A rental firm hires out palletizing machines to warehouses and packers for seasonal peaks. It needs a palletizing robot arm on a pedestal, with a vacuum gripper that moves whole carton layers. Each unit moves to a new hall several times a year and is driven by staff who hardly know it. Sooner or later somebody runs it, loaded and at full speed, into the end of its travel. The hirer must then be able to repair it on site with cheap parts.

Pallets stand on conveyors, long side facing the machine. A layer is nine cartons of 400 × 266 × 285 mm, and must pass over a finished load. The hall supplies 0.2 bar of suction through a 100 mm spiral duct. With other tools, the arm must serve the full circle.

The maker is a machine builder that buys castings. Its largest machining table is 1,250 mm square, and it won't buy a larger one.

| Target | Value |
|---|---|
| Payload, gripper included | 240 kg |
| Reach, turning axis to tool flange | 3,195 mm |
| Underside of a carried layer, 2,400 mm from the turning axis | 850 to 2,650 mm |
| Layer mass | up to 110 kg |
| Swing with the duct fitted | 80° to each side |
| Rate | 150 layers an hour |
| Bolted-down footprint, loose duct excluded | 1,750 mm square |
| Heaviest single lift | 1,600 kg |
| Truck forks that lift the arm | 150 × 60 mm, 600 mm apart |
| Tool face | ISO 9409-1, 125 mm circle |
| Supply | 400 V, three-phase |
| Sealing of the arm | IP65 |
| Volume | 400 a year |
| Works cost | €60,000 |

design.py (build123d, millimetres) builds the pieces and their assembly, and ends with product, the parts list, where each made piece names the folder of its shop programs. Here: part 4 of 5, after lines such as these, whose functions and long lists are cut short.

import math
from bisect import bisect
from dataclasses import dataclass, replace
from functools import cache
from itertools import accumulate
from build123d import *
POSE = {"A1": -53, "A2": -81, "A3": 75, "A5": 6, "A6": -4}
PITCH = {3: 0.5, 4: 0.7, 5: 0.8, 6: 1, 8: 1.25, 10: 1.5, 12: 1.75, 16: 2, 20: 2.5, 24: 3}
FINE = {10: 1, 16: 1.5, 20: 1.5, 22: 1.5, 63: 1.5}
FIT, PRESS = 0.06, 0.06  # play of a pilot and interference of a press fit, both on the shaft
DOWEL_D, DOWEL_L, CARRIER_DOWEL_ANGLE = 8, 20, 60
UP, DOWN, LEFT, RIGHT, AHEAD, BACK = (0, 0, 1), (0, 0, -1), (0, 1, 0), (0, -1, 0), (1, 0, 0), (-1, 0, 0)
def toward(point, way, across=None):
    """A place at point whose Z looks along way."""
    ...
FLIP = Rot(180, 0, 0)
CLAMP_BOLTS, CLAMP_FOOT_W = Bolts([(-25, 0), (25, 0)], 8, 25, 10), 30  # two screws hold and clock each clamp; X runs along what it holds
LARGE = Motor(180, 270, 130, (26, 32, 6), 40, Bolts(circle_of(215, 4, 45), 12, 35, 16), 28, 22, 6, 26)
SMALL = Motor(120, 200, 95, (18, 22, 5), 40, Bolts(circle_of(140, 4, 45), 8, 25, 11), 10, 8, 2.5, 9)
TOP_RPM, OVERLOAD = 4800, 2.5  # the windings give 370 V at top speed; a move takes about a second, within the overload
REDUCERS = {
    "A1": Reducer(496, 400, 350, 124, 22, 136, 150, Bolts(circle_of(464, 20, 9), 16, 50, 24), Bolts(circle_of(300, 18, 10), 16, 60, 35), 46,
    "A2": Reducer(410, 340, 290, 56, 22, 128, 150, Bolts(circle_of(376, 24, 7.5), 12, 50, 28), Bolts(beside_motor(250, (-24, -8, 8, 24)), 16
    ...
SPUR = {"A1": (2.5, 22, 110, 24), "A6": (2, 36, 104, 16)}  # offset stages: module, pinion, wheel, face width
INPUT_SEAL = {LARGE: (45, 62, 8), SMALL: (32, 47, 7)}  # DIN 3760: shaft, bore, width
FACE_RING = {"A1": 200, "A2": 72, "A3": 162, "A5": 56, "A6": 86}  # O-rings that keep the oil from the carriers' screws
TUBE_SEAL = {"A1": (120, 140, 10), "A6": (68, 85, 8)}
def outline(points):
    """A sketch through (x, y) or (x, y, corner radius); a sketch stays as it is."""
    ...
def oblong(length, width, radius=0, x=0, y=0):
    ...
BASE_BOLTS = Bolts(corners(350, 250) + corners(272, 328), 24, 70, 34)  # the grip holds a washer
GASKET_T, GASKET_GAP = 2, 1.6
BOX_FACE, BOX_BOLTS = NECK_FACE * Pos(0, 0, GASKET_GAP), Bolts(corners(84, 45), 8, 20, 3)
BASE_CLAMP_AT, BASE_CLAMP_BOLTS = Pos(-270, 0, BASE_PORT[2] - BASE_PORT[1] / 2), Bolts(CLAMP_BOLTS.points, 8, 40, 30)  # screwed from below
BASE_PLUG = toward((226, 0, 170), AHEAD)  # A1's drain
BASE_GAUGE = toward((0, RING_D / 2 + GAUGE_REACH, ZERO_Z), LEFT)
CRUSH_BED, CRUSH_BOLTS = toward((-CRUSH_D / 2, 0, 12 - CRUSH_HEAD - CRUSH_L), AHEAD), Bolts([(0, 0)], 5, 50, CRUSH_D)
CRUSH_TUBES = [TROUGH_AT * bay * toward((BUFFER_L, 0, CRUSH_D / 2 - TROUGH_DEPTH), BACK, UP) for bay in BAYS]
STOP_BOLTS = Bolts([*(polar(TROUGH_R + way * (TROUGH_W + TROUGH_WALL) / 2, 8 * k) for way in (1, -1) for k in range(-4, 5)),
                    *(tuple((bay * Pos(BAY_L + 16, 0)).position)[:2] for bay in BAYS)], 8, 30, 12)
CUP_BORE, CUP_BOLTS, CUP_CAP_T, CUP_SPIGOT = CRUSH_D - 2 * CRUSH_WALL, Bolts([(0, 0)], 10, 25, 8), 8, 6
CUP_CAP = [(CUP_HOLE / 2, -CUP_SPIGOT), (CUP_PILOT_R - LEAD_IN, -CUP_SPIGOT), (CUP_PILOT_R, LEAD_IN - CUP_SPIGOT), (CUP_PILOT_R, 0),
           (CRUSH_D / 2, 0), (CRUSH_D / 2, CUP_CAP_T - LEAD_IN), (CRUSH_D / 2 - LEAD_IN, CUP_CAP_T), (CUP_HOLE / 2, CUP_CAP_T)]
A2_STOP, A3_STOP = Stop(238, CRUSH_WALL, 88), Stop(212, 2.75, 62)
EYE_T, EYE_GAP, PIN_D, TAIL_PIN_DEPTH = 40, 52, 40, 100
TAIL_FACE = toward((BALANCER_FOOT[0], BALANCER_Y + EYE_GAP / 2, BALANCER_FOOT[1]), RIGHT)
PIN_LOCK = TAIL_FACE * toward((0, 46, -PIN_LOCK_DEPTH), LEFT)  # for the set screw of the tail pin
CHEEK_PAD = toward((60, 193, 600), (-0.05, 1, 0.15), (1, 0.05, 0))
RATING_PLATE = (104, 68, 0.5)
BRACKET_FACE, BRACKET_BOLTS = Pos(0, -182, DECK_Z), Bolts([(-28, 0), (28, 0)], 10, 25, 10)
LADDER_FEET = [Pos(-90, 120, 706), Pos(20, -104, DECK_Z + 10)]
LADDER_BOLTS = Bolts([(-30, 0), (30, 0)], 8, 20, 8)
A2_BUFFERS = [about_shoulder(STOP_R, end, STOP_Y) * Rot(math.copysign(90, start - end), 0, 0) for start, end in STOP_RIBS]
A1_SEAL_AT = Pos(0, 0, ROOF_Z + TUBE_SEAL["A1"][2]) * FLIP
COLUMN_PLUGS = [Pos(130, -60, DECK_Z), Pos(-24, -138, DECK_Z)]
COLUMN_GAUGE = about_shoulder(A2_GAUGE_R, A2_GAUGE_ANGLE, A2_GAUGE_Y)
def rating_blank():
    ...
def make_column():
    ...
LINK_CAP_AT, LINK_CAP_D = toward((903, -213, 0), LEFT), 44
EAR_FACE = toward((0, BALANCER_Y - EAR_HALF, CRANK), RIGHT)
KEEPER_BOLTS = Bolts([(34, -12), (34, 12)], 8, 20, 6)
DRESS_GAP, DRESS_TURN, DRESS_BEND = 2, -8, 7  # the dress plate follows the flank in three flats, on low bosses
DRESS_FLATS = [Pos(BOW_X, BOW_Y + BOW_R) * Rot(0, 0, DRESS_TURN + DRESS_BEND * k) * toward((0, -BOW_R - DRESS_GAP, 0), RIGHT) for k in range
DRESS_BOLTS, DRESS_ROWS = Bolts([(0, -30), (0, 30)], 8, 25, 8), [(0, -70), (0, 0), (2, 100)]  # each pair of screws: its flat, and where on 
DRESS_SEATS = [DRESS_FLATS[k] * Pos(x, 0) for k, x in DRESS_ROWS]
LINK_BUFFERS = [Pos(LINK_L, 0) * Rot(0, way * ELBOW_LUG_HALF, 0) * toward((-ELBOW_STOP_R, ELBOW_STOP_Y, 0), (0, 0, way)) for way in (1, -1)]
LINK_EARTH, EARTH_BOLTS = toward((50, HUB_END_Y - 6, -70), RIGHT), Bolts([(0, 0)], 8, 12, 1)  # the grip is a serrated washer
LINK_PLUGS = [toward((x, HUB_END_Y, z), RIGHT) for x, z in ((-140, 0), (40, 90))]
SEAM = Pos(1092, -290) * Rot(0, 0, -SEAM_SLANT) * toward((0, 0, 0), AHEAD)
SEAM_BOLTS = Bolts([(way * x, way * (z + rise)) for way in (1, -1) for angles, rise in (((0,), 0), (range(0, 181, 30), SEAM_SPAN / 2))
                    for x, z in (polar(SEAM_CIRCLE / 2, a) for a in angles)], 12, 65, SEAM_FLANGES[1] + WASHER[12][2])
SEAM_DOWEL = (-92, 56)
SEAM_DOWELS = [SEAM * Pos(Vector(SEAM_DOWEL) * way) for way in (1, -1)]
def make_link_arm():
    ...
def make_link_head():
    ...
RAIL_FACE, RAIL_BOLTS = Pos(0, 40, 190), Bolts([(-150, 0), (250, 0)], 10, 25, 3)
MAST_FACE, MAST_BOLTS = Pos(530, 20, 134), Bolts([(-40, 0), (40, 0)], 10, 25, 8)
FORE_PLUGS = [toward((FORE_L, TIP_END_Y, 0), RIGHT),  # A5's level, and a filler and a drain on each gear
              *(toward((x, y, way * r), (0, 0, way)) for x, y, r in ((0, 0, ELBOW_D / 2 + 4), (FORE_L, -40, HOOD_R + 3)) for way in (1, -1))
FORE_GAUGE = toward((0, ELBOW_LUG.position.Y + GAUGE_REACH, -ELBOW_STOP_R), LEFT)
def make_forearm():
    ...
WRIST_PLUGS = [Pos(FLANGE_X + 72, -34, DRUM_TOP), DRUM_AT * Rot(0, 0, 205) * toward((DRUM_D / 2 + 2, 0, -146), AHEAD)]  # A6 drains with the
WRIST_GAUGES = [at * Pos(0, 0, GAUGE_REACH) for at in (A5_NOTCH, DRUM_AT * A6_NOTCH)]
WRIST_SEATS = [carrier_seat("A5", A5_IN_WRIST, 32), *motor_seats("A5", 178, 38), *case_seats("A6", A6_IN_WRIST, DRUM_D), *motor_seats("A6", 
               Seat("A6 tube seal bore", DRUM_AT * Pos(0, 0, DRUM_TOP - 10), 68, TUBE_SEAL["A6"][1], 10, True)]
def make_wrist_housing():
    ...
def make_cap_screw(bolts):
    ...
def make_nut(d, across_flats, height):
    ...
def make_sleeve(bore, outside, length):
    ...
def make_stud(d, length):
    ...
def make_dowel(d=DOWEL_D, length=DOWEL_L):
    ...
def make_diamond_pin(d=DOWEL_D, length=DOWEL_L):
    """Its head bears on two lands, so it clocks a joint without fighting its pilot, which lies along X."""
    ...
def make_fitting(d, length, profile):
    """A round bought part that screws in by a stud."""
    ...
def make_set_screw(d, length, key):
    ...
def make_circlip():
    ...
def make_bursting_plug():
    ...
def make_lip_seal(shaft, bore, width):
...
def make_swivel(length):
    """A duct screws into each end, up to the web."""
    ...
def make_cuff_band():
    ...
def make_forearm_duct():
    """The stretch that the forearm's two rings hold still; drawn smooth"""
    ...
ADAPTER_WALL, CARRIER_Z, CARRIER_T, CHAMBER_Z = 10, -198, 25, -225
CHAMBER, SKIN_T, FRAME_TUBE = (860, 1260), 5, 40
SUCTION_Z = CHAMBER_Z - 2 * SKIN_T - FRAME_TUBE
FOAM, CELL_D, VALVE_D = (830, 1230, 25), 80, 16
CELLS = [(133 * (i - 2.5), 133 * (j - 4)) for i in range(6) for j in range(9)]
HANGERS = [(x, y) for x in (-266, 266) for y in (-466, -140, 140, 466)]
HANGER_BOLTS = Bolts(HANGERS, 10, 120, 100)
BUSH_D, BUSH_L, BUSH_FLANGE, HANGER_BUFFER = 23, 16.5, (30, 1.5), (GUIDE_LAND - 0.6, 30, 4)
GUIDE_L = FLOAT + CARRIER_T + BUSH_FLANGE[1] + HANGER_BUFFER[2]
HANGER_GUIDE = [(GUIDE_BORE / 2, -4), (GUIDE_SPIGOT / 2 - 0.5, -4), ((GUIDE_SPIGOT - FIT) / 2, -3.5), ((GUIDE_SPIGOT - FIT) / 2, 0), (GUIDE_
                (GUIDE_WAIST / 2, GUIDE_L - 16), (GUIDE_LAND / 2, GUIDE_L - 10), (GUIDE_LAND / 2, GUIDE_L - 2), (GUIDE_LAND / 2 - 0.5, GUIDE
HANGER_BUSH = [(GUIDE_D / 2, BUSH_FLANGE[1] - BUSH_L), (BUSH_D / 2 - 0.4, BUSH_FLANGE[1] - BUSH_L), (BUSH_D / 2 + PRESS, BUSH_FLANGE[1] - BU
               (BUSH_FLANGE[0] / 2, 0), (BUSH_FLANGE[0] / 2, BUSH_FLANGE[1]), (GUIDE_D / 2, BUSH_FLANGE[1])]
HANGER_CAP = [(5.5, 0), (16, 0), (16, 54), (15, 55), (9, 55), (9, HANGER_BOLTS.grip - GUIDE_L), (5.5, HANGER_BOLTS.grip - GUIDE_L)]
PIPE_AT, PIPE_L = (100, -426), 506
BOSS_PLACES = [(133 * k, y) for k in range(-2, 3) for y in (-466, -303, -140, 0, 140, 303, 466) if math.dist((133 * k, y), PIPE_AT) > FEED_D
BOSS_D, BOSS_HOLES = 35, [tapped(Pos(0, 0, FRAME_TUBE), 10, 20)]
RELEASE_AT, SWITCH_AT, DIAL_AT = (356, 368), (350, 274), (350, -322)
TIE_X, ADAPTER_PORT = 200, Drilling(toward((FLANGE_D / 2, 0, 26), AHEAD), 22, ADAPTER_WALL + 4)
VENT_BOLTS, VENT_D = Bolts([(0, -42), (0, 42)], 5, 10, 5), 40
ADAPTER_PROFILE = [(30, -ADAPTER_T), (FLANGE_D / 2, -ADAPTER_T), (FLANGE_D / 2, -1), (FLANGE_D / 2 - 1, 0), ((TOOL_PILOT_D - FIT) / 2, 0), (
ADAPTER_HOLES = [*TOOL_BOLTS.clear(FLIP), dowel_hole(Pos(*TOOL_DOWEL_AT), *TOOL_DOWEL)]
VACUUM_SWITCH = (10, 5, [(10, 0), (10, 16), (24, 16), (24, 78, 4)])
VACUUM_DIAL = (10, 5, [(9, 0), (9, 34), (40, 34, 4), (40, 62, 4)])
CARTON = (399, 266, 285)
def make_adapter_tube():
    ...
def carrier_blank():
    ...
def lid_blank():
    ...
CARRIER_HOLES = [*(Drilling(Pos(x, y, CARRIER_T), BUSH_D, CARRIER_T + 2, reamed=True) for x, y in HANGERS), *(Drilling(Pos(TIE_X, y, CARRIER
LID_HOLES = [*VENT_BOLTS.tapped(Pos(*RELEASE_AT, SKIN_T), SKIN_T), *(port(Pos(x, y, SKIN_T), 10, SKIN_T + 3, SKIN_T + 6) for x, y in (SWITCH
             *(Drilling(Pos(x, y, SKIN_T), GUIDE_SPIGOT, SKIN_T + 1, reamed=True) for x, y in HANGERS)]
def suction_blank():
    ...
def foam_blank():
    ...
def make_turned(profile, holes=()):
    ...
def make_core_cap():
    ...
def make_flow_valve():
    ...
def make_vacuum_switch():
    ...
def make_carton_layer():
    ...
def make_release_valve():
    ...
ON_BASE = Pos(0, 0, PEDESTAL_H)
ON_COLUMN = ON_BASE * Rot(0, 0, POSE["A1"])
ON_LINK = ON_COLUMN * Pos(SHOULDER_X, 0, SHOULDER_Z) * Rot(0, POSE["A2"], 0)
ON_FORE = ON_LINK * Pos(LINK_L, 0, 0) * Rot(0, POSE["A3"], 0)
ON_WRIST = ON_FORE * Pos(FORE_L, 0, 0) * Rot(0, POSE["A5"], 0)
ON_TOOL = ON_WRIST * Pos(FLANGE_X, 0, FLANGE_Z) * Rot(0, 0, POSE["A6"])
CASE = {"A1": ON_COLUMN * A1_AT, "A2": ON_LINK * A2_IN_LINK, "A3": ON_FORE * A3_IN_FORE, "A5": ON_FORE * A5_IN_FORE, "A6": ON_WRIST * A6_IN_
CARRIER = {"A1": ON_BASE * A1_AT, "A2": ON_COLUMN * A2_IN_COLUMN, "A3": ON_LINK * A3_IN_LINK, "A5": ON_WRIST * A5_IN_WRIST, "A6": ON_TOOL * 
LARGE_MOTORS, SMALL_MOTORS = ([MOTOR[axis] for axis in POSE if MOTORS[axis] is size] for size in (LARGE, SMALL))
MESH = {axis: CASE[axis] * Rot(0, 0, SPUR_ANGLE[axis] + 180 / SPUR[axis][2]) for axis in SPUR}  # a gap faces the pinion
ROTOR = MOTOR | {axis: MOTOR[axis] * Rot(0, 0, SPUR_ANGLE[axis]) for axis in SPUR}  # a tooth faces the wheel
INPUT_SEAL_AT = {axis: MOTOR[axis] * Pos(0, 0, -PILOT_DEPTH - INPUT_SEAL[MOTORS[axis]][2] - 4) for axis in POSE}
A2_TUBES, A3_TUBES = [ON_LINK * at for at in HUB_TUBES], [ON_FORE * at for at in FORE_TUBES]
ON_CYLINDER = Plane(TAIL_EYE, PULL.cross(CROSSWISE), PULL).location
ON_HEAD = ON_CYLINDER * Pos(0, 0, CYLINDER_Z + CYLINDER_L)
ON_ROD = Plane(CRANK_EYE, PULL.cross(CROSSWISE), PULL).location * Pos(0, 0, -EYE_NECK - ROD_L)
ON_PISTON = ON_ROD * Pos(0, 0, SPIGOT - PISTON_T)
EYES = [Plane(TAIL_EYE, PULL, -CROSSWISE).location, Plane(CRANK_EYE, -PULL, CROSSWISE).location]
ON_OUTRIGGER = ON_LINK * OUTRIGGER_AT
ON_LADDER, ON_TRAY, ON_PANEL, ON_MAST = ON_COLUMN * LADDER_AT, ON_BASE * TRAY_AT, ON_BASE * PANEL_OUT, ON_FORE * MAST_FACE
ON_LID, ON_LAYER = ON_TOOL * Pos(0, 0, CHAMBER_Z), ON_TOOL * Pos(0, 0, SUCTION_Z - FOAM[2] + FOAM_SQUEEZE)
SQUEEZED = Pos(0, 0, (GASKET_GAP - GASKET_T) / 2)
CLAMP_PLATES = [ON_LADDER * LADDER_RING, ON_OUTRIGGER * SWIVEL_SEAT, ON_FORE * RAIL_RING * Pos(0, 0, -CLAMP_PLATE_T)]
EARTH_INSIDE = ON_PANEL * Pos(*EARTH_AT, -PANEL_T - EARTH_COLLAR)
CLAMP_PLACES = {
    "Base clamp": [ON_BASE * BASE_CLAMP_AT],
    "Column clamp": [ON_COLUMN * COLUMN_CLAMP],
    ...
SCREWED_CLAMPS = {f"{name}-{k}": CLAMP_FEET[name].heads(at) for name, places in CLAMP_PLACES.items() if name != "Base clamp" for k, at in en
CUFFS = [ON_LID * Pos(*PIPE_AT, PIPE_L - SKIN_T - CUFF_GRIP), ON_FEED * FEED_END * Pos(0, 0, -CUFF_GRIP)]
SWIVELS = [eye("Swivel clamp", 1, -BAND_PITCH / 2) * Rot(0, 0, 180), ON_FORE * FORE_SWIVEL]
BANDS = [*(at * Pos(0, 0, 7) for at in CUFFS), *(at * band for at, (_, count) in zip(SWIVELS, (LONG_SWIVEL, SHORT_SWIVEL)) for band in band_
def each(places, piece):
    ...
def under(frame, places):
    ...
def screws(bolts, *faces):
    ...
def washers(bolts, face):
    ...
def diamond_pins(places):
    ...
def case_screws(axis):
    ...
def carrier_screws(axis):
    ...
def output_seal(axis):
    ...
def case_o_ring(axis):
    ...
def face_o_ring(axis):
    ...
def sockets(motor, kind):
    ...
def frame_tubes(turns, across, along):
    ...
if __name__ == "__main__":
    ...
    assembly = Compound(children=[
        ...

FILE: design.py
        ON_BASE * PANEL_AT * make_plate(frame_blank(), FRAME_T, FRAME_HOLES),  # Box frame-1
        *screws(BOX_BOLTS, ON_BASE * BOX_FACE),  # Box screw
        ON_BASE * GLAND_AT * make_entry_gland(),  # Entry gland-1
        ON_BASE * BOX_FACE * FLIP * make_nut(GLAND[0], 70, 7),  # Gland nut-1
        ON_BASE * PANEL_FACE * SQUEEZED * make_plate(panel_gasket_blank(), GASKET_T),  # Panel gasket-1
        ON_PANEL * Pos(0, 0, -PANEL_T) * make_plate(panel_blank(), PANEL_T, PANEL_HOLES),  # Connector panel-1
        *screws(PANEL_BOLTS, ON_BASE * PANEL_FACE),  # Panel screw
        ON_PANEL * Pos(*MOTOR_INLET) * make_motor_inlet(),  # Motor inlet-1
        *screws(INLET_BOLTS, ON_PANEL * Pos(*MOTOR_INLET)),  # Inlet screw
        ON_PANEL * Pos(*DATA_INLET) * make_fitting(*DATA_COUPLER),  # Data inlet-1
        ON_PANEL * Pos(*TOOL_INLET) * make_fitting(*ROUND_INLET),  # Round inlet-1
        ON_BASE * BOX_DRAIN_AT * make_fitting(*BOX_DRAIN),  # Box drain-1
        *each([*(ON_PANEL * Pos(x, y, -PANEL_T) * FLIP for x, y in (DATA_INLET, TOOL_INLET)), ON_BASE * BOX_DRAIN_AT * Pos(0, 0, -BOX_T) * FLIP], make_nut(20, 24, 4)),  # Inlet nut
        ON_PANEL * Pos(*EARTH_AT, -PANEL_T) * FLIP * make_earth_bolt(),  # Earth bolt-1
        *each([ON_PANEL * Pos(*EARTH_AT), ON_LINK * LINK_EARTH], make_sleeve(8.4, 15, EARTH_BOLTS.grip)),  # Earth washer
        *each([*(ON_PANEL * Pos(*EARTH_AT, EARTH_BOLTS.grip + 6.8 * k) for k in range(2)), EARTH_INSIDE * FLIP], make_nut(8, 13, 6.8)),  # Earth nut
        ON_BASE * CONVERTER_AT * SQUEEZED * make_plate(gasket_blank(), GASKET_T),  # Converter gasket-1
        ON_TRAY * make_converter_box(),  # Converter box-1
        *screws(CONVERTER_BOLTS, ON_BASE * CONVERTER_AT),  # Converter screw
        *each([ON_TRAY * TRAY_FLOOR * Pos(x, y) for x, y in BOARD_BOLTS.points], make_sleeve(3.2, 6, BOARD_SPACER)),  # Board spacer
        ON_TRAY * TRAY_FLOOR * Pos(0, 0, BOARD_SPACER) * make_converter_board(),  # Converter board-1
        *screws(BOARD_BOLTS, ON_TRAY * TRAY_FLOOR),  # Board screw

        ON_COLUMN * make_column(),  # Column-1
        ON_COLUMN * CHEEK_PAD * make_plate(rating_blank(), RATING_PLATE[2]),  # Rating plate-1
        ON_LINK * make_link_arm(),  # Link arm-1
        ON_LINK * make_link_head(),  # Link head-1

        ON_LINK * SEAM_DOWELS[0] * Pos(0, 0, -DOWEL_L / 2) * make_dowel(),  # Link dowel-1
        ON_LINK * SEAM_DOWELS[1] * toward((0, 0, -DOWEL_L / 2), UP, SEAM_DOWEL) * make_diamond_pin(),  # Link diamond pin-1
        *washers(SEAM_BOLTS, ON_LINK * SEAM),  # Link washer
        *screws(SEAM_BOLTS, ON_LINK * SEAM),  # Link screw
        *screws(EARTH_BOLTS, ON_LINK * LINK_EARTH),  # Earth screw
        ON_FORE * make_forearm(),  # Forearm-1
        ON_WRIST * make_wrist_housing(),  # Wrist housing-1
        ON_TOOL * make_tool_flange(),  # Tool flange-1
        ON_TOOL * Pos(0, 0, A6_TUBE[1]) * make_turned(tube_profile("A6"), TUBE_HOLES),  # Wrist cable tube-1
        ON_TOOL * Pos(0, 0, A6_TUBE[1] - TUBE_DOWEL[1] / 2) * TUBE_DOWEL_AT * make_dowel(*TUBE_DOWEL),  # Tube dowel-1
        *diamond_pins([CASE[axis] * unit.case_dowel for axis, unit in REDUCERS.items()]),  # Case dowel
        *diamond_pins([CARRIER[axis] * unit.carrier_dowel * Rot(0, 0, CARRIER_DOWEL_ANGLE) for axis, unit in REDUCERS.items()]),  # Carrier dowel

        CASE["A1"] * make_reducer_case("A1"),  # A1 reducer case-1
        CARRIER["A1"] * make_reducer_carrier("A1"),  # A1 reducer carrier-1
        *each(under(CASE["A1"], main_bearings("A1")), make_bearing_ring("A1", True)),  # A1 bearing outer ring
        *each(under(CARRIER["A1"], main_bearings("A1")), make_bearing_ring("A1", False)),  # A1 bearing inner ring
        *each(under(CARRIER["A1"], discs("A1")), make_cycloid_disc("A1")),  # A1 cycloid disc
        *each(under(CARRIER["A1"], cranks("A1")), make_crank("A1")),  # A1 crank
        MESH["A1"] * make_centre_gear("A1"),  # A1 input gear-1
        output_seal("A1"),  # A1 output seal-1
        case_o_ring("A1"),  # A1 case O-ring-1
        face_o_ring("A1"),  # A1 face O-ring-1
        *case_screws("A1"),  # A1 case screw
        *carrier_screws("A1"),  # A1 carrier screw

        CASE["A2"] * make_reducer_case("A2"),  # A2 reducer case-1
        CARRIER["A2"] * make_reducer_carrier("A2"),  # A2 reducer carrier-1
        *each(under(CASE["A2"], main_bearings("A2")), make_bearing_ring("A2", True)),  # A2 bearing outer ring
        *each(under(CARRIER["A2"], main_bearings("A2")), make_bearing_ring("A2", False)),  # A2 bearing inner ring
        *each(under(CARRIER["A2"], discs("A2")), make_cycloid_disc("A2")),  # A2 cycloid disc
        *each(under(CARRIER["A2"], cranks("A2")), make_crank("A2")),  # A2 crank
        ROTOR["A2"] * make_input_gear("A2"),  # A2 input gear-1
        output_seal("A2"),  # A2 output seal-1
        case_o_ring("A2"),  # A2 case O-ring-1
        face_o_ring("A2"),  # A2 face O-ring-1
        *case_screws("A2"),  # A2 case screw
        *carrier_screws("A2"),  # A2 carrier screw

        CASE["A3"] * make_reducer_case("A3"),  # A3 reducer case-1
        CARRIER["A3"] * make_reducer_carrier("A3"),  # A3 reducer carrier-1
        *each(under(CASE["A3"], main_bearings("A3")), make_bearing_ring("A3", True)),  # A3 bearing outer ring
        *each(under(CARRIER["A3"], main_bearings("A3")), make_bearing_ring("A3", False)),  # A3 bearing inner ring
        *each(under(CARRIER["A3"], discs("A3")), make_cycloid_disc("A3")),  # A3 cycloid disc
        *each(under(CARRIER["A3"], cranks("A3")), make_crank("A3")),  # A3 crank
        ROTOR["A3"] * make_input_gear("A3"),  # A3 input gear-1
        output_seal("A3"),  # A3 output seal-1
        case_o_ring("A3"),  # A3 case O-ring-1
        face_o_ring("A3"),  # A3 face O-ring-1
        *case_screws("A3"),  # A3 case screw
        *washers(REDUCERS["A3"].carrier_bolts, CARRIER["A3"] * FLIP),  # A3 washer
        *carrier_screws("A3"),  # A3 carrier screw

        CASE["A5"] * make_reducer_case("A5"),  # A5 reducer case-1
        CARRIER["A5"] * make_reducer_carrier("A5"),  # A5 reducer carrier-1
        *each(under(CASE["A5"], main_bearings("A5")), make_bearing_ring("A5", True)),  # A5 bearing outer ring
        *each(under(CARRIER["A5"], main_bearings("A5")), make_bearing_ring("A5", False)),  # A5 bearing inner ring
        *each(under(CARRIER["A5"], discs("A5")), make_cycloid_disc("A5")),  # A5 cycloid disc
        *each(under(CARRIER["A5"], cranks("A5")), make_crank("A5")),  # A5 crank
        ROTOR["A5"] * make_input_gear("A5"),  # A5 input gear-1
        output_seal("A5"),  # A5 output seal-1
        case_o_ring("A5"),  # A5 case O-ring-1
        face_o_ring("A5"),  # A5 face O-ring-1
        *case_screws("A5"),  # A5 case screw
        *washers(REDUCERS["A5"].carrier_bolts, CARRIER["A5"] * FLIP),  # A5 washer
        *carrier_screws("A5"),  # A5 carrier screw

        CASE["A6"] * make_reducer_case("A6"),  # A6 reducer case-1
        CARRIER["A6"] * make_reducer_carrier("A6"),  # A6 reducer carrier-1
        *each(under(CASE["A6"], main_bearings("A6")), make_bearing_ring("A6", True)),  # A6 bearing outer ring
        *each(under(CARRIER["A6"], main_bearings("A6")), make_bearing_ring("A6", False)),  # A6 bearing inner ring
        *each(under(CARRIER["A6"], discs("A6")), make_cycloid_disc("A6")),  # A6 cycloid disc
        *each(under(CARRIER["A6"], cranks("A6")), make_crank("A6")),  # A6 crank
        MESH["A6"] * make_centre_gear("A6"),  # A6 input gear-1
        output_seal("A6"),  # A6 output seal-1
        case_o_ring("A6"),  # A6 case O-ring-1
        face_o_ring("A6"),  # A6 face O-ring-1
        *case_screws("A6"),  # A6 case screw
        *carrier_screws("A6"),  # A6 carrier screw

        *each(LARGE_MOTORS, make_motor_housing(LARGE)),  # Large motor housing
        *each(LARGE_MOTORS, make_motor_lid(LARGE)),  # Large motor lid
        *each(LARGE_MOTORS, make_motor_stator(LARGE)),  # Large motor stator
        *each(LARGE_MOTORS, make_motor_brake(LARGE)),  # Large motor brake
        *each(LARGE_MOTORS, make_motor_resolver(LARGE)),  # Large motor resolver
        *each([ROTOR[axis] for axis in ("A1", "A2", "A3")], make_motor_rotor(LARGE)),  # Large motor rotor
        *each([at * seat for at in LARGE_MOTORS for seat in motor_bearings(LARGE)], make_sleeve(*MOTOR_BEARING[LARGE])),  # Large motor bearing
        *each([at * Pos(0, 0, O_RING_DEPTH / 2) for at in LARGE_MOTORS], make_o_ring(LARGE.pilot_d + 12)),  # Large motor O-ring
        *sockets(LARGE, "power"),  # Large motor power socket
        *sockets(LARGE, "signal"),  # Large motor signal socket
        *screws(LARGE.bolts, *LARGE_MOTORS),  # Large motor screw
        *each(SMALL_MOTORS, make_motor_housing(SMALL)),  # Small motor housing
        *each(SMALL_MOTORS, make_motor_lid(SMALL)),  # Small motor lid
        *each(SMALL_MOTORS, make_motor_stator(SMALL)),  # Small motor stator
        *each(SMALL_MOTORS, make_motor_brake(SMALL)),  # Small motor brake
        *each(SMALL_MOTORS, make_motor_resolver(SMALL)),  # Small motor resolver
        *each([ROTOR[axis] for axis in ("A5", "A6")], make_motor_rotor(SMALL)),  # Small motor rotor
        *each([at * seat for at in SMALL_MOTORS for seat in motor_bearings(SMALL)], make_sleeve(*MOTOR_BEARING[SMALL])),  # Small motor bearing
        *each([at * Pos(0, 0, O_RING_DEPTH / 2) for at in SMALL_MOTORS], make_o_ring(SMALL.pilot_d + 12)),  # Small motor O-ring
        *sockets(SMALL, "power"),  # Small motor power socket
        *sockets(SMALL, "signal"),  # Small motor signal socket
        *screws(SMALL.bolts, *SMALL_MOTORS),  # Small motor screw
        ROTOR["A1"] * make_pinion("A1"),  # A1 pinion-1
        ROTOR["A6"] * make_pinion("A6"),  # A6 pinion-1
        *screws(PINION_BOLTS["A1"], ROTOR["A1"] * Pos(0, 0, -LARGE.shaft_l) * FLIP),  # A1 pinion screw
        *screws(PINION_BOLTS["A6"], ROTOR["A6"] * Pos(0, 0, -SMALL.shaft_l) * FLIP),  # A6 pinion screw
        *each([INPUT_SEAL_AT["A2"], INPUT_SEAL_AT["A3"]], make_lip_seal(*INPUT_SEAL[LARGE])),  # Large input seal
        INPUT_SEAL_AT["A5"] * make_lip_seal(*INPUT_SEAL[SMALL]),  # Small input seal-1
        ON_COLUMN * A1_SEAL_AT * Pos(0, 0, TUBE_SEAL["A1"][2]) * FLIP * make_lip_seal(*TUBE_SEAL["A1"]),  # A1 tube seal-1
        ON_WRIST * WRIST_SEATS[-1].at * make_lip_seal(*TUBE_SEAL["A6"]),  # A6 tube seal-1
        *each([*under(ON_COLUMN, COLUMN_PLUGS), *under(ON_LINK, LINK_PLUGS), *under(ON_FORE, FORE_PLUGS), *under(ON_WRIST, WRIST_PLUGS), ON_BASE * BASE_PLUG], make_set_screw(16, 10, 8)),  # Oil plug
        *each([ON_BASE * BASE_GAUGE, ON_COLUMN * COLUMN_GAUGE, ON_FORE * FORE_GAUGE, *under(ON_WRIST, WRIST_GAUGES)], make_gauge_cartridge()),  # Gauge cartridge
        *each(under(ON_BASE, CRUSH_TUBES), make_fitting(*BUFFER)),  # Stop buffer
        *each([*under(ON_COLUMN, A2_BUFFERS), *under(ON_LINK, LINK_BUFFERS)], make_fitting(*THIN_BUFFER)),  # Thin stop buffer
        *each(A2_TUBES, make_turned(A2_STOP.profile)),  # A2 crush tube
        *each(A3_TUBES, make_turned(A3_STOP.profile)),  # A3 crush tube
        *screws(CUP_BOLTS, *A2_TUBES, *A3_TUBES),  # Tube foot screw
        *each([at * Pos(0, 0, stop.length) for stop, tubes in ((A2_STOP, A2_TUBES), (A3_STOP, A3_TUBES)) for at in tubes], make_turned(CUP_CAP)),  # Crush tube cap
        ON_LINK * LINK_CAP_AT * make_core_cap(),  # Core cap-1

        *each(EYES, make_balancer_eye()),  # Balancer eye
        *each([at * EYE_SEAT.at for at in EYES], make_sleeve(*EYE_BEARING)),  # Eye bearing
        *each([at * turn for at in EYES for turn in (Location(), FLIP)], make_turned(EYE_SPACER)),  # Eye spacer
        *each([at * Pos(0, 0, EYE_BEARING[2] / 2 + 0.1) for at in EYES], make_circlip()),  # Eye circlip
        *each([at * EYE_NIPPLE for at in EYES], make_fitting(*GREASE_NIPPLE)),  # Grease nipple
        *each([ON_CYLINDER * Pos(0, 0, EYE_NECK + STUD_L - STUD_END), ON_ROD * Pos(0, 0, ROD_L + STUD_END), ON_ROD * Pos(0, 0, STUD_L - STUD_END)], make_stud(24, STUD_L)),  # Balancer stud
        ON_CYLINDER * Pos(0, 0, CYLINDER_Z) * make_balancer_cap(),  # Balancer cap-1
        ON_CYLINDER * Pos(0, 0, CYLINDER_Z) * CAP_VENT * make_fitting(*BREATHER),  # Breather-1
        ON_CYLINDER * Pos(0, 0, CYLINDER_Z) * make_balancer_tube(),  # Balancer tube-1
        *screws(CAP_BOLTS, ON_CYLINDER * Pos(0, 0, CYLINDER_Z) * FLIP),  # Cap screw
        ON_HEAD * make_balancer_head(),  # Balancer head-1
        *screws(HEAD_BOLTS, ON_HEAD),  # Head screw
        ON_HEAD * Pos(0, 0, -0.8) * make_o_ring(CYLINDER_BORE + 4, 2),  # Head O-ring-1
        ON_HEAD * Pos(0, 0, SEAL_Z + SEAL_GROOVE - ROD_SEAL[2]) * make_rod_seal(),  # Rod seal-1
        ON_HEAD * Pos(0, 0, BUSH_Z) * make_sleeve(ROD_BUSH[0], ROD_BUSH[1] + PRESS, ROD_BUSH[2]),  # Rod bush-1
        ON_HEAD * Pos(0, 0, HEAD_T) * FLIP * make_lip_seal(*ROD_WIPER),  # Rod wiper-1
        *each([ON_HEAD * Pos(x, y, -SPIGOT) * FLIP for x, y in ACCUMULATORS], make_fitting(*ACCUMULATOR)),  # Accumulator
        ON_HEAD * HEAD_GAUGE * make_fitting(*PRESSURE_GAUGE),  # Pressure gauge-1
        ON_HEAD * HEAD_PLUG * make_bursting_plug(),  # Bursting plug-1
        *each(under(ON_HEAD, OIL_COUPLINGS), make_fitting(*OIL_COUPLING)),  # Oil coupling
        ON_ROD * make_piston_rod(),  # Piston rod-1
        ON_PISTON * make_piston(),  # Piston-1
        *each([ON_PISTON * Pos(0, 0, z) for _, z, _ in GUIDE_GROOVES], make_guide_ring()),  # Guide ring
        ON_PISTON * Pos(0, 0, PISTON_GROOVE[1]) * make_sleeve(2 * PISTON_GROOVE[0], CYLINDER_BORE + SEAL_SQUEEZE, PISTON_GROOVE[2] - PISTON_GROOVE[1]),  # Piston seal-1
        ON_COLUMN * TAIL_FACE * Pos(0, 0, EYE_GAP) * make_tail_pin(),  # Tail pin-1
        ON_COLUMN * PIN_LOCK * Pos(0, 0, -4) * make_set_screw(8, 25, 4),  # Pin lock screw-1
        ON_LINK * EAR_FACE * make_crank_pin(),  # Crank pin-1
        ON_LINK * EAR_FACE * make_pin_keeper(),  # Pin keeper-1
        *screws(KEEPER_BOLTS, ON_LINK * EAR_FACE),  # Keeper screw
        *screws(KEEPER_PIN_BOLT, ON_LINK * EAR_FACE),  # Pin screw

        ON_COLUMN * BRACKET_FACE * make_plate(bracket_blank(), BRACKET_BOLTS.grip, BRACKET_HOLES),  # Conduit bracket-1
        *screws(BRACKET_BOLTS, ON_COLUMN * BRACKET_FACE),  # Bracket screw
        *each(under(ON_COLUMN, LADDER_FEET), make_plate(ladder_foot_blank(), LADDER_BOLTS.grip)),  # Ladder foot
        *screws(LADDER_BOLTS, *under(ON_COLUMN, LADDER_FEET)),  # Ladder screw
        ON_LADDER * make_ladder_rail(RAIL_LENGTHS[0]),  # Short ladder rail-1
        ON_LADDER * Pos(LONG_FOOT) * make_ladder_rail(RAIL_LENGTHS[1]),  # Long ladder rail-1
        *each([ON_LADDER * toward((0, -LADDER_TUBE / 2, LADDER_TOP - RUNG_T / 2 - RUNG_PITCH * k), RIGHT) for k in range(4)], make_plate(outline(oblong(RUNG_W, RUNG_T)), RUNG_L)),  # Rung
        ON_LINK * DRESS_FLATS[1] * make_dress_plate(),  # Dress plate-1
        *screws(DRESS_BOLTS, *under(ON_LINK, DRESS_SEATS)),  # Dress screw
        ON_OUTRIGGER * toward((0, 0, 0), RIGHT) * make_mitred(outline(oblong(*OUTRIGGER_BAR)), OUTRIGGER_L, -DRESS_TURN),  # Outrigger bar-1
        ON_OUTRIGGER * Pos(0, 0, -OUTRIGGER_T / 2) * make_plate(outrigger_blank(), OUTRIGGER_T, OUTRIGGER_HOLES),  # Outrigger plate-1
        *each(CLAMP_PLATES, make_plate(clamp_foot(), CLAMP_PLATE_T, CLAMP_PLATE_HOLES)),  # Clamp plate
        ON_FORE * RAIL_AT * make_box_tube(*RAIL_SECTION, RAIL_X[1] - RAIL_X[0], RAIL_HOLES),  # Duct rail-1
        ON_FORE * RAIL_ARM_AT * make_mitred(tube_section(*RAIL_ARM), RAIL_ARM_L, RAIL_ARM_LEAN),  # Rail arm-1
        *screws(RAIL_BOLTS, ON_FORE * RAIL_FACE),  # Rail screw
        ON_MAST * make_duct_mast(),  # Duct mast-1
        *screws(MAST_BOLTS, ON_MAST),  # Mast screw
        ON_MAST * MAST_COUPLER * make_fitting(*COUPLER),  # Tool coupler-1
        *each(CLAMP_PLACES["Base clamp"], make_clamp("Base clamp")),  # Base clamp
        *each(CLAMP_PLACES["Column clamp"], make_clamp("Column clamp")),  # Column clamp
        *each(CLAMP_PLACES["Trunk clamp"], make_clamp("Trunk clamp")),  # Trunk clamp
        *each(CLAMP_PLACES["Hub clamp"], make_clamp("Hub clamp")),  # Hub clamp
        *each(CLAMP_PLACES["Head clamp"], make_clamp("Head clamp")),  # Head clamp
        *each(CLAMP_PLACES["Arm clamp"], make_clamp("Arm clamp")),  # Arm clamp
        *each(CLAMP_PLACES["Side clamp"], make_clamp("Side clamp")),  # Side clamp
        *each(CLAMP_PLACES["Pipe clamp"], make_clamp("Pipe clamp")),  # Pipe clamp
        *each(CLAMP_PLACES["Wrist clamp"], make_clamp("Wrist clamp")),  # Wrist clamp
        *each(CLAMP_PLACES["Dress clamp"], make_clamp("Dress clamp")),  # Dress clamp
        *each(CLAMP_PLACES["Swivel clamp"], make_clamp("Swivel clamp")),  # Swivel clamp
        *each(CLAMP_PLACES["Duct guide"], make_clamp("Duct guide")),  # Duct guide
        *each(CLAMP_PLACES["Duct ring"], make_clamp("Duct ring")),  # Duct ring
        ON_FORE * make_forearm_duct(),  # Forearm duct-1
        SWIVELS[0] * make_swivel(LONG_SWIVEL[0]),  # Long swivel-1
        SWIVELS[1] * make_swivel(SHORT_SWIVEL[0]),  # Short swivel-1
        *each([at for heads in SCREWED_CLAMPS.values() for at in heads], make_cap_screw(CLAMP_BOLTS)),  # Clamp screw
        *screws(BASE_CLAMP_BOLTS, ON_BASE * BASE_CLAMP_AT * FLIP),  # Base clamp screw

        ON_TOOL * make_turned(ADAPTER_PROFILE, ADAPTER_HOLES),  # Adapter flange-1
        ON_TOOL * toward((*TOOL_DOWEL_AT, TOOL_DOWEL[1] / 2), DOWN, TOOL_DOWEL_AT) * make_diamond_pin(*TOOL_DOWEL),  # Tool dowel-1
        *washers(TOOL_BOLTS, ON_TOOL * FLIP),  # Tool washer
        *screws(TOOL_BOLTS, ON_TOOL * FLIP),  # Tool screw
        ON_TOOL * Pos(0, 0, CARRIER_Z + CARRIER_T) * make_adapter_tube(),  # Adapter tube-1
        ON_TOOL * Pos(0, 0, CARRIER_Z + CARRIER_T) * ADAPTER_PORT.at * FLIP * make_grommet(14, ADAPTER_PORT.d, ADAPTER_WALL + 1),  # Adapter grommet-1

        ON_TOOL * Pos(0, 0, CARRIER_Z) * make_plate(carrier_blank(), CARRIER_T, CARRIER_HOLES),  # Gripper carrier-1
        *each([ON_LID * Pos(x, y) for x, y in HANGERS], make_turned(HANGER_GUIDE)),  # Hanger guide
        *each([ON_TOOL * Pos(x, y, CARRIER_Z + CARRIER_T) for x, y in HANGERS], make_turned(HANGER_BUSH)),  # Hanger bush
        *each([ON_LID * Pos(x, y, GUIDE_L - HANGER_BUFFER[2]) for x, y in HANGERS], make_sleeve(*HANGER_BUFFER)),  # Hanger buffer
        *each([ON_LID * Pos(x, y, GUIDE_L) for x, y in HANGERS], make_turned(HANGER_CAP)),  # Hanger cap
        *screws(HANGER_BOLTS, ON_LID),  # Hanger screw
        ON_LID * Pos(0, 0, -SKIN_T) * make_plate(lid_blank(), SKIN_T, LID_HOLES),  # Chamber lid-1
        *each([ON_TOOL * Pos(x, y, SUCTION_Z + SKIN_T) for x, y in BOSS_PLACES], make_round_bar(BOSS_D, FRAME_TUBE)),  # Chamber boss
        *each([ON_TOOL * Pos(x, y, SUCTION_Z + SKIN_T) for x, y in HANGERS], make_round_bar(BOSS_D, FRAME_TUBE, BOSS_HOLES)),  # Hanger boss
        *frame_tubes((0, 180), *CHAMBER),  # Long frame tube
        *frame_tubes((90, 270), *CHAMBER[::-1]),  # Short frame tube
        ON_TOOL * Pos(0, 0, SUCTION_Z) * make_plate(suction_blank(), SKIN_T),  # Suction plate-1
        *each([ON_TOOL * Pos(x, y, SUCTION_Z - 2) for x, y in CELLS], make_flow_valve()),  # Flow valve
        ON_TOOL * Pos(0, 0, SUCTION_Z - FOAM[2]) * make_plate(foam_blank(), FOAM[2]),  # Foam mat-1
        ON_LID * Pos(*PIPE_AT, -SKIN_T) * make_sleeve(FEED_D - 2 * FEED_WALL, FEED_D, PIPE_L),  # Suction pipe-1
        *each(CUFFS, make_swivel_cuff()),  # Swivel cuff
        *each(BANDS, make_cuff_band()),  # Cuff band
        ON_LID * Pos(*RELEASE_AT) * make_release_valve(),  # Release valve-1
        *screws(VENT_BOLTS, ON_LID * Pos(*RELEASE_AT)),  # Vent screw
        ON_LID * Pos(*SWITCH_AT) * make_vacuum_switch(),  # Vacuum switch-1
        ON_LID * Pos(*DIAL_AT) * make_fitting(*VACUUM_DIAL),  # Vacuum gauge-1
        ON_LAYER * Pos(0, 0, -CARTON[2]) * make_carton_layer(),  # Carton layer-1
    ])

    # ------------------------------------------------------------ pieces
    IRON, A356, STEEL, C45, ALLOY = "ductile iron", "aluminium A356", "mild steel S235", "steel C45", "alloy steel 42CrMo4"
    BAR_ALU, SHEET_ALU, GEAR_STEEL = "aluminium 6061-T6", "aluminium 5052-H32", "case-hardening steel 16MnCr5"
    ORANGE, BLACK, BLUE, WHITE, PALE = "#f58220 paint", "#262626 paint", "#1d3a73 paint", "#e6e6e2 paint", "#ecd3c5 plastic"

    def made(material, finish, *names):
        return {name: {"folder": name.lower().replace(" ", "_"), "material": material, "finish": finish} for name in names}

    def bought(name, finish, material, grams, *threads, **words):
        return {"bought": name, "finish": finish, "material": material, "grams": round(grams, 1), **({"threads": list(threads)} if threads else {}), **words}

    def thread(d, length, at=Location(), male=True, pitches=PITCH):
        return {"male": male, "d": d, "pitch": pitches[d], "from": at.position, "to": (at * Pos(0, 0, -length)).position}

    def copies(name, *numbers):
        """The copies of these numbers; one number n stands for 1 to n."""
        return [f"{name}-{k}" for k in (range(1, numbers[0] + 1) if len(numbers) == 1 else numbers)]

    SCREWS = {  # pattern, and how often it is used
        "Box screw": (BOX_BOLTS, 1), "Panel screw": (PANEL_BOLTS, 1), "Inlet screw": (INLET_BOLTS, 1), "Converter screw": (CONVERTER_BOLTS, 1), "Board screw": (BOARD_BOLTS, 1),
        "Large motor screw": (LARGE.bolts, 3), "Small motor screw": (SMALL.bolts, 2), "A1 pinion screw": (PINION_BOLTS["A1"], 1), "A6 pinion screw": (PINION_BOLTS["A6"], 1),
        "Cap screw": (CAP_BOLTS, 1), "Head screw": (HEAD_BOLTS, 1), "Keeper screw": (KEEPER_BOLTS, 1), "Pin screw": (KEEPER_PIN_BOLT, 1), "Bracket screw": (BRACKET_BOLTS, 1),
        "Ladder screw": (LADDER_BOLTS, 2), "Dress screw": (DRESS_BOLTS, len(DRESS_SEATS)), "Rail screw": (RAIL_BOLTS, 1), "Mast screw": (MAST_BOLTS, 1), "Tool screw": (TOOL_BOLTS, 1),
        "Hanger screw": (HANGER_BOLTS, 1), "Vent screw": (VENT_BOLTS, 1), "Link screw": (SEAM_BOLTS, 1), "Stop screw": (STOP_BOLTS, 1), "Earth screw": (EARTH_BOLTS, 1),
        "Post screw": (POST_BOLTS, 4), "Pan screw": (PAN_BOLTS, 1), "Stay screw": (STAY_BOLTS, 1), "Crush tube screw": (CRUSH_BOLTS, 2), "Tube foot screw": (CUP_BOLTS, 4),
        "Clamp screw": (CLAMP_BOLTS, len(SCREWED_CLAMPS)), "Base clamp screw": (BASE_CLAMP_BOLTS, 1),
        **{f"{axis} case screw": (unit.case_bolts, 1) for axis, unit in REDUCERS.items()}, **{f"{axis} carrier screw": (unit.carrier_bolts, 1) for axis, unit in REDUCERS.items()}}

    def all_screws(*names):
        return [copy for name in names for copy in copies(name, len(SCREWS[name][0].points) * SCREWS[name][1])]

    def clamp_screws(clamp):
        k = 2 * list(SCREWED_CLAMPS).index(clamp)
        return copies("Clamp screw", k + 1, k + 2)

    def clamped(*clamps):
        return [copy for clamp in clamps for copy in (clamp, *clamp_screws(clamp))]

    REDUCER_PARTS = ("reducer case", "reducer carrier", "bearing outer ring", "bearing inner ring", "cycloid disc", "crank", "input gear")
    REDUCER_KG = {"A1": (29, 50, 1.5, 1.4, 11, 1.4, 10), "A2": (27, 37, 1.2, 1.1, 7.5, 3.2, 1.4), "A3": (15, 22.5, 0.75, 0.7, 4.6, 2.1, 0.9),
                  "A5": (4.2, 8.2, 0.27, 0.25, 1.6, 0.75, 0.55), "A6": (6.3, 6.5, 0.35, 0.33, 1.4, 0.17, 4)}

    def reducer_pieces(axis):
        unit, bolts = REDUCERS[axis], REDUCERS[axis].carrier_bolts
        name = f"cycloidal reducer {unit.flange_d}{', hollow' * (axis in SPUR)}, {unit.ratio}:1, {unit.rated} N m, with main bearings"
        holes = {"reducer carrier": [thread(bolts.d, bolts.length - bolts.grip + 4, Pos(x, y) * FLIP, False) for x, y in bolts.points]}
        paint = {"reducer case": BLACK if axis == "A1" else ORANGE}
        return {**{f"{axis} {part}": bought(name, paint.get(part, "steel"), "steel", 1000 * kg, *holes.get(part, ())) for part, kg in zip(REDUCER_PARTS, REDUCER_KG[axis])},
                f"{axis} output seal": bought(name, "black rubber", "rubber FKM", unit.carrier_d / 3), f"{axis} case O-ring": bought(name, "black rubber", "rubber FKM", unit.body_d / 25),
                f"{axis} face O-ring": bought(name, "black rubber", "rubber FKM", FACE_RING[axis] / 25)}

    def motor_pieces(size, motor):
        name = (f"AC servo motor {motor.side}, 400 V {motor.kw} kW, {motor.torque} N m at standstill, {OVERLOAD * motor.torque:g} N m peak, to {TOP_RPM} rpm, "
                "with 24 V brake, resolver, temperature sensor and M23 and M17 sockets")
        grams = motor.kg * 1000
        parts = {"lid": (BLACK, "aluminium", 0.03), "stator": ("copper", "steel", 0.34), "brake": ("blackened steel", "steel", 0.09), "resolver": ("copper", "steel", 0.015), "bearing": ("steel", "steel", 0.014)}
        return {f"{size} motor housing": bought(name, BLACK, "aluminium", 0.3 * grams),
                f"{size} motor power socket": bought(name, "nickel", "zinc", 130), f"{size} motor signal socket": bought(name, "nickel", "zinc", 80),
                f"{size} motor rotor": bought(name, "steel", "steel", 0.2 * grams, thread(8, 19, Pos(0, 0, -motor.shaft_l) * FLIP, False)),
                **{f"{size} motor {part}": bought(name, finish, material, share * grams) for part, (finish, material, share) in parts.items()},
                f"{size} motor O-ring": bought(name, "black rubber", "rubber FKM", 5)}

    pieces = {
        **made(STEEL, BLUE, "Floor plate", "Post", "Post cap", "Front beam", "Top beam", "Low beam", "Fin", "Top plate"),
        **made(IRON, BLACK, "Base"), **made(IRON, ORANGE, "Column"), **made(A356, ORANGE, "Link arm", "Link head", "Forearm", "Wrist housing"),
        **made(STEEL, BLACK, "Box shell", "Box side", "Box window side", "Box frame", "Connector panel"), **made("structural steel S355", BLACK, "Stop lid"),
        **made(ALLOY, "blackened steel", "Drag stop"), **made("acetal (POM)", "black plastic", "Eye spacer"),
        **made(BAR_ALU, BLACK, "Converter box"), **made("rubber NBR", "black rubber", "Converter gasket", "Panel gasket", "Box gasket"), **made("FR4", "green plastic", "Converter board"),
        **made(C45, "blackened steel", "Round locating pin", "Flat locating pin", "Base cable tube", "Wrist cable tube"),
        **made(GEAR_STEEL, "steel", "A1 pinion", "A6 pinion", "Tail pin", "Crank pin"), **made(ALLOY, "steel", "Tool flange"),
        **made(C45, BLACK, "Balancer eye", "Balancer cap", "Balancer tube", "Balancer head"), **made(C45, "steel", "Piston"), **made("hardened shaft steel", "chrome", "Piston rod"),
        **made(STEEL, "zinc steel", "Pin keeper", "Conduit bracket", "Post shim", "Crush tube"), **made("stainless steel 304", "stainless steel", "Feed elbow", "Pipe stay", "Stay plate", "Hanger guide"),
        **made(STEEL, ORANGE, "A2 crush tube", "A3 crush tube", "Crush tube cap"),
        **made(STEEL, WHITE, "Ladder foot", "Short ladder rail", "Long ladder rail", "Rung", "Duct rail", "Rail arm", "Dress plate", "Outrigger bar", "Outrigger plate", "Clamp plate"),
        **made("structural steel S355", WHITE, "Duct mast"),
        **made(BAR_ALU, "aluminium", "Adapter flange", "Adapter tube", "Gripper carrier", "Hanger cap", "Chamber boss", "Hanger boss", "Long frame tube", "Short frame tube", "Suction pipe"),
        **made(SHEET_ALU, "aluminium", "Chamber lid", "Suction plate", "Cable pan", "Rating plate"), **made("foam", "#3a3a3c rubber", "Foam mat"),
        **{name: {"bought": f"ISO4762 M{bolts.d}x{bolts.length}"} for name, (bolts, _) in SCREWS.items()},
        **{name: {"bought": size} for name, size in {
            "Base bolt": f"ISO4017 M24x{BASE_BOLTS.length}", "Base washer": "ISO7089 M24", "Anchor rod": "ROD M20x100", "Anchor nut": "ISO4032 M20",
            "Earth nut": "ISO4032 M8", "Balancer stud": f"ROD M24x{STUD_L}", "Pin lock screw": "ISO4026 M8x25",
            "A3 washer": "ISO7089 M16", "A5 washer": "ISO7089 M10", "Link washer": "ISO7089 M12", "Tool washer": "ISO7089 M10", "Box washer": "ISO7089 M8",
            "Tube dowel": "ISO2338 {}x{}".format(*TUBE_DOWEL)}.items()},
        "Link dowel": {"bought": f"ISO2338 {DOWEL_D}x{DOWEL_L}"},
        **{name: bought(f"hardened locating pin with a diamond head, {DOWEL_D} x {DOWEL_L}", "steel", "steel", 6) for name in ("Case dowel", "Carrier dowel", "Link diamond pin")},
        "Tool dowel": bought("hardened locating pin with a diamond head, {} x {}".format(*TOOL_DOWEL), "steel", "steel", 12),
        **{name: piece for axis in POSE for name, piece in reducer_pieces(axis).items()},
        **motor_pieces("Large", LARGE), **motor_pieces("Small", SMALL),
        **{name: bought(f"hinged clamp {bore} with gripping ribs, {height} high, on a foot for two M8", "black plastic", "PA6-GF30", 2 * bore + 40) for name, (bore, height, _) in CLAMPS.items()},
        "Base clamp": bought(f"hinged clamp {TRUNK_D} with gripping ribs, on a foot with two M8 steel inserts", "black plastic", "PA6-GF30", 120,
                             *(thread(CLAMP_BOLTS.d, CLAMP_BOLTS.grip, Pos(x, y) * FLIP, False) for x, y in CLAMP_BOLTS.points)),
        "Pipe clamp": bought(f"heavy steel pipe clamp {2 * CUFF_R}, on a foot for two M8", BLACK, "steel", 1400),
        "Duct guide": bought(f"hinged guide ring {CLAMPS['Duct guide'][0]} with a smooth bore, on a foot for two M8", "black plastic", "PA6-GF30", 270),
        "Forearm duct": bought("polyurethane spiral duct 100, 1.1 m", PALE, "TPU", 900),
        "Long swivel": bought(f"swivel coupling for spiral duct, 100 x {LONG_SWIVEL[0]}", "black rubber", "rubber", 950),
        "Short swivel": bought(f"swivel coupling for spiral duct, 100 x {SHORT_SWIVEL[0]}", "black rubber", "rubber", 520),
        "Feed coupling": bought(f"sleeve coupling from pipe to spiral duct, 100 x {FEED_COUPLING_L}", "black rubber", "rubber", 1050),
        "Hanger bush": bought("flanged dry-running polymer bush 20 x 23 x 16.5", "#55585a plastic", "PA6-GF30", 3),
        "Hanger buffer": bought("polyurethane buffer washer 18 x 30 x 4, 90 Shore A", "black rubber", "TPU", 2),
        "Earth bolt": bought("earthing bushing M8, threaded at both ends, with a collar and its captive O-ring", "nickel", "brass", 30,
                             thread(8, EARTH_STUD[0]), thread(8, EARTH_STUD[1], Pos(0, 0, EARTH_COLLAR) * FLIP)),
        "Box drain": bought("drain and breather plug M20 x 1.5, IP66, with its seal", "nickel", "brass", 40, thread(*BOX_DRAIN[:2], pitches=FINE)),
        "Oil coupling": bought("filling and test coupling with check valve and cap, 630 bar, M10 x 1 with captive seal", "zinc steel", "steel", 65, thread(*OIL_COUPLING[:2], pitches=FINE)),
        **{name: bought("lip seal {} x {} x {} FKM".format(*size), "black rubber", "rubber FKM", size[1] / 3) for name, size in {
            "Large input seal": INPUT_SEAL[LARGE], "Small input seal": INPUT_SEAL[SMALL], "A1 tube seal": TUBE_SEAL["A1"], "A6 tube seal": TUBE_SEAL["A6"]}.items()},
        "Rod seal": bought("hydraulic U-cup rod seal 40 x 52 x 8, 400 bar", "black rubber", "rubber NBR", 8),
        "Rod wiper": bought("press-in rod wiper 40 x 52 x 7", "black rubber", "rubber NBR", 9),
        "Guide ring": bought("split piston guide ring 63 x 60 x 5, bronze-filled PTFE", "#6b5237 plastic", "PTFE", 4, flexible=True),
        "Breather": bought("sintered breather filter M10 x 1", "bronze", "brass", 12, thread(*BREATHER[:2], pitches=FINE)),
        "Eye circlip": bought("circlip DIN 472 80 x 2.5", "blackened steel", "spring steel", 24, flexible=True),
        "Grease nipple": bought("grease nipple DIN 71412 A M6", "zinc steel", "steel", 3, thread(*GREASE_NIPPLE[:2])),
        "Entry gland": bought("split EMC cable gland M63 x 1.5, IP66, with face seal, screen contact and an insert for twelve cables", "nickel", "brass", 480, thread(*GLAND[:2], pitches=FINE)),
        "Gland nut": bought("lock nut M63 x 1.5 with cutting teeth", "nickel", "brass", 65, thread(GLAND[0], 7, FLIP, False, FINE)),
        "Earth washer": bought("serrated washer DIN 6798 A 8.4", "zinc steel", "spring steel", 0.8),
        "Cuff band": bought("bolt hose clamp 122 to 130, 20 wide", "stainless steel", "stainless steel", 85),
        "Adapter grommet": bought("cable grommet 14 for a 22 hole", "black rubber", "rubber EPDM", 6),
        "Anchor washer": bought("large washer ISO 7093 M20", "zinc steel", "steel", 78),
        "Edge guard": bought("spiral duct 112 x 124, 1.7 m", "#b5524c rubber", "rubber", 1700),
        "Floor guard": bought("spiral duct 112 x 124, 2.4 m", "#b5524c rubber", "rubber", 2400),
        "Guard tie": bought("cable tie 8 x 500", "black plastic", "PA6", 6, flexible=True),
        "Swivel cuff": bought("swivel cuff for spiral duct, 100", "black rubber", "rubber", 350),
        "Motor inlet": bought("heavy-duty bulkhead connector with five motor modules, 690 V 40 A, with spring terminals, its seal and an earth terminal", "grey paint", "aluminium", 600),
        "Round inlet": bought("M12 bulkhead coupler, 4 poles, M20 x 1.5, with its seal", "nickel", "brass", 70, thread(20, 24, pitches=FINE)),
        "Data inlet": bought("M17 bulkhead coupler, 4 poles, screened, M20 x 1.5, with its seal", "nickel", "brass", 85, thread(*DATA_COUPLER[:2], pitches=FINE)),
        "Inlet nut": bought("lock nut M20 x 1.5", "nickel", "brass", 6, thread(20, 4, FLIP, False, FINE)),
        "Board spacer": bought("brass spacer 3.2 x 6 x 6", "nickel", "brass", 1),
        "Tool coupler": bought("M12 bulkhead coupler, 4 poles, M16 x 1.5", "nickel", "brass", 30, thread(16, 20, pitches=FINE)),
        "Oil plug": bought("magnetic taper plug DIN 906 M16 x 1.5, with thread sealant", "zinc steel", "steel", 12, thread(16, 10, pitches=FINE)),
        "Bursting plug": bought("screw plug M16 x 1.5 with captive seal and bursting disc, 350 bar", "zinc steel", "steel", 26, thread(16, 12, pitches=FINE)),
        "Gauge cartridge": bought("zeroing gauge cartridge M12 with sprung feeler and cap", "white plastic", "steel", 60, thread(*GAUGE_CARTRIDGE[:2])),
        "Stop buffer": bought("polyurethane stop buffer 40 x 30, M10", "#eee6d0 plastic", "TPU", 75, thread(*BUFFER[:2])),
        "Thin stop buffer": bought("polyurethane stop buffer 40 x 15, M10", "#eee6d0 plastic", "TPU", 55, thread(*THIN_BUFFER[:2])),
        "Core cap": bought("rubber bung for a 44 hole", "black rubber", "rubber EPDM", 20),
        "Eye bearing": bought("sealed spherical roller bearing 22208-2RS, 40 x 80 x 28", "steel", "steel", 580),
        "Head O-ring": {"bought": f"ORING {CYLINDER_BORE + 2}x2"},
        "Rod bush": bought("wrapped plain bush 40 x 44 x 20", "bronze", "phosphor bronze", 43),
        "Piston seal": bought("piston seal 63 x 53 x 8, 400 bar", "black rubber", "rubber NBR", 10),
        "Accumulator": bought("diaphragm accumulator 1.4 l, 350 bar, nitrogen at 146 bar, M22 x 1.5 with captive seal", BLACK, "steel", 7000, thread(*ACCUMULATOR[:2], pitches=FINE)),
        "Pressure gauge": bought("pressure gauge 63, 400 bar, M16 x 1.5 with captive seal", "stainless steel", "steel", 220, thread(*PRESSURE_GAUGE[:2], pitches=FINE)),
        "Flow valve": bought("snap-in flow-limiting check valve 16", "black plastic", "acetal (POM)", 4),
        "Release valve": bought("solenoid vent valve DN 40, 24 V 12 W, shut without current, with its flange seal", "aluminium", "aluminium", 600),
        "Vacuum switch": bought("vacuum switch 24 V, PNP", "white plastic", "PA6", 130, thread(*VACUUM_SWITCH[:2], pitches=FINE)),
        "Vacuum gauge": bought("vacuum gauge 80", "stainless steel", "steel", 240, thread(*VACUUM_DIAL[:2], pitches=FINE)),
        "Carton layer": bought("layer of nine filled cartons 399 x 266 x 285", "#d2ab84 paint", "card", 108000, prop=True),
    }

    # ------------------------------------------------------------ bodies and joints
    MOTOR_COPY = {"A1": ("Large", 1), "A2": ("Large", 2), "A3": ("Large", 3), "A5": ("Small", 1), "A6": ("Small", 2)}
    CHAIN = {"A1": ("base", "column"), "A2": ("column", "link arm"), "A3": ("link arm", "forearm"), "A5": ("forearm", "wrist"), "A6": ("wrist", "flange")}
    CASE_LINK = {"A1": "Column", "A2": "Link arm", "A3": "Forearm", "A5": "Forearm", "A6": "Wrist housing"}
    MOTOR_BODY = {"A1": "column", "A2": "column", "A3": "forearm", "A5": "wrist", "A6": "wrist"}

    def motor_part(axis, part):
        return "{} motor {part}-{}".format(*MOTOR_COPY[axis], part=part)

    def motor_frame(axis):
        size, k = MOTOR_COPY[axis]
        return [motor_part(axis, part) for part in ("housing", "lid", "stator", "brake", "resolver", "O-ring", "power socket", "signal socket")] + copies(f"{size} motor bearing", 2 * k - 1, 2 * k)

    def motor_screws(axis):
        size, k = MOTOR_COPY[axis]
        return copies(f"{size} motor screw", *range(4 * k - 3, 4 * k + 1))

    def case_side(axis):
        return [f"{axis} reducer case-1", *copies(f"{axis} bearing outer ring", 2), f"{axis} output seal-1", f"{axis} case O-ring-1"]

    def carrier_side(axis):
        return [f"{axis} reducer carrier-1", *copies(f"{axis} bearing inner ring", 2), *copies(f"{axis} cycloid disc", 2), *copies(f"{axis} crank", 3), f"{axis} face O-ring-1"]

    def dowel(side, axis):
        return f"{side} dowel-{list(POSE).index(axis) + 1}"

    def carried(cases=(), carriers=(), motors=()):
        return [copy for group in (*([*case_side(a), *all_screws(f"{a} case screw"), dowel("Case", a)] for a in cases),
                                   *([*carrier_side(a), *all_screws(f"{a} carrier screw"), dowel("Carrier", a)] for a in carriers),
                                   *(motor_frame(a) + motor_screws(a) for a in motors)) for copy in group]

    def crush_tubes(axis):
        """Each with its screw and its cap."""
        first = {"A2": 1, "A3": 3}[axis]
        return [(tube, f"Tube foot screw-{k}", f"Crush tube cap-{k}") for k, tube in enumerate(copies(f"{axis} crush tube", 2), first)]

    STOP_PARTS = {axis: [copy for parts in crush_tubes(axis) for copy in parts] for axis in ("A2", "A3")}
    RUNGS, BOSSES, VALVES = copies("Rung", 4), copies("Chamber boss", len(BOSS_PLACES)) + copies("Hanger boss", len(HANGERS)), copies("Flow valve", len(CELLS))
    BUSHES, BUFFERS, TOP_BEAMS = copies("Hanger bush", len(HANGERS)), copies("Hanger buffer", len(HANGERS)), ["Front beam-1", *copies("Top beam", 3)]
    WASHERS = {name: copies(f"{name} washer", len(bolts.points))
               for name, bolts in (("A3", REDUCERS["A3"].carrier_bolts), ("A5", REDUCERS["A5"].carrier_bolts), ("Link", SEAM_BOLTS), ("Tool", TOOL_BOLTS))}
    FRAME = copies("Long frame tube", 2) + copies("Short frame tube", 2)
    bodies = {
        "base": ["Base-1"],
        "drag stop": ["Drag stop-1"],
        "column": ["Column-1", *carried(["A1"], ["A2"], ["A1", "A2"]), "Large input seal-1", "A1 tube seal-1", *copies("Oil plug", 2), "Gauge cartridge-2", "Tail pin-1", "Pin lock screw-1",
                   *copies("Eye spacer", 2), "Conduit bracket-1", *copies("Ladder foot", 2), "Short ladder rail-1", "Long ladder rail-1", *RUNGS, *all_screws("Bracket screw", "Ladder screw"),
                   *copies("Thin stop buffer", 2), "Rating plate-1", "Clamp plate-1", *clamped("Column clamp-1", "Trunk clamp-1", *copies("Arm clamp", 2), "Duct guide-1")],
        "link arm": ["Link arm-1", "Link head-1", "Link dowel-1", "Link diamond pin-1", *carried(["A2"], ["A3"]), *WASHERS["A3"], *WASHERS["Link"], "Earth washer-2", *all_screws("Link screw", "Earth screw"),
                     *copies("Oil plug", 3, 4), *copies("Thin stop buffer", 3, 4), *STOP_PARTS["A2"], "Core cap-1", "Crank pin-1", "Pin keeper-1", *copies("Eye spacer", 3, 4),
                     "Dress plate-1", "Outrigger bar-1", "Outrigger plate-1", "Clamp plate-2", "Long swivel-1", *copies("Cuff band", 3, 4, 5),
                     *all_screws("Keeper screw", "Pin screw", "Dress screw"), *clamped("Trunk clamp-2", "Dress clamp-1", "Swivel clamp-1", "Hub clamp-1", "Head clamp-1")],
        "forearm": ["Forearm-1", *carried(["A3", "A5"], [], ["A3"]), "Large input seal-2", *copies("Oil plug", *range(5, 10)), "Gauge cartridge-3", *STOP_PARTS["A3"], "Duct rail-1", "Duct mast-1",
                    "Rail arm-1", "Clamp plate-3", "Forearm duct-1", "Short swivel-1", *copies("Cuff band", 6, 7), "Tool coupler-1", *all_screws("Rail screw", "Mast screw"),
                    *clamped("Trunk clamp-3", "Arm clamp-3", *copies("Side clamp", 2), *copies("Duct ring", 2))],
        "wrist": ["Wrist housing-1", *carried(["A6"], ["A5"], ["A5", "A6"]), "Small input seal-1", "A6 tube seal-1", *WASHERS["A5"], *copies("Oil plug", 10, 11),
                  *copies("Gauge cartridge", 4, 5), *clamped("Wrist clamp-1")],
        "flange": ["Tool flange-1", *carried([], ["A6"]), "Wrist cable tube-1", "Adapter flange-1", "Tool dowel-1", "Adapter tube-1", "Adapter grommet-1", "Gripper carrier-1",
                   "Tube dowel-1", *BUSHES, *WASHERS["Tool"], *all_screws("Tool screw")],
        "chamber": [*copies("Hanger guide", len(HANGERS)), *copies("Hanger cap", len(HANGERS)), *BUFFERS, "Chamber lid-1", *BOSSES, *FRAME, "Suction plate-1", *VALVES, "Foam mat-1",
                    "Suction pipe-1", "Swivel cuff-1", "Cuff band-1", "Release valve-1",
                    "Vacuum switch-1", "Vacuum gauge-1", *all_screws("Hanger screw", "Vent screw"), "Carton layer-1"],  # the cartons hang by 5.4 kN of suction
        "balancer cylinder": ["Balancer eye-1", "Eye bearing-1", "Eye circlip-1", "Grease nipple-1", "Balancer stud-1", "Balancer cap-1", "Balancer tube-1", "Balancer head-1", "Head O-ring-1", "Rod seal-1", "Rod bush-1",
                              "Rod wiper-1", "Breather-1", *copies("Accumulator", 2), "Pressure gauge-1", "Bursting plug-1", *copies("Oil coupling", 2), *all_screws("Cap screw", "Head screw")],
        "balancer rod": ["Balancer eye-2", "Eye bearing-2", "Eye circlip-2", "Grease nipple-2", *copies("Balancer stud", 2, 3), "Piston rod-1", "Piston-1", "Piston seal-1", *copies("Guide ring", 2)],
    }
    joints, couples, drives = [], [], []
    EFFICIENCY = 0.85
    SENSE = {"A1": -1, "A2": -1, "A3": -1, "A5": 1, "A6": 1}  # a carrier turns with its input gear, a case against it
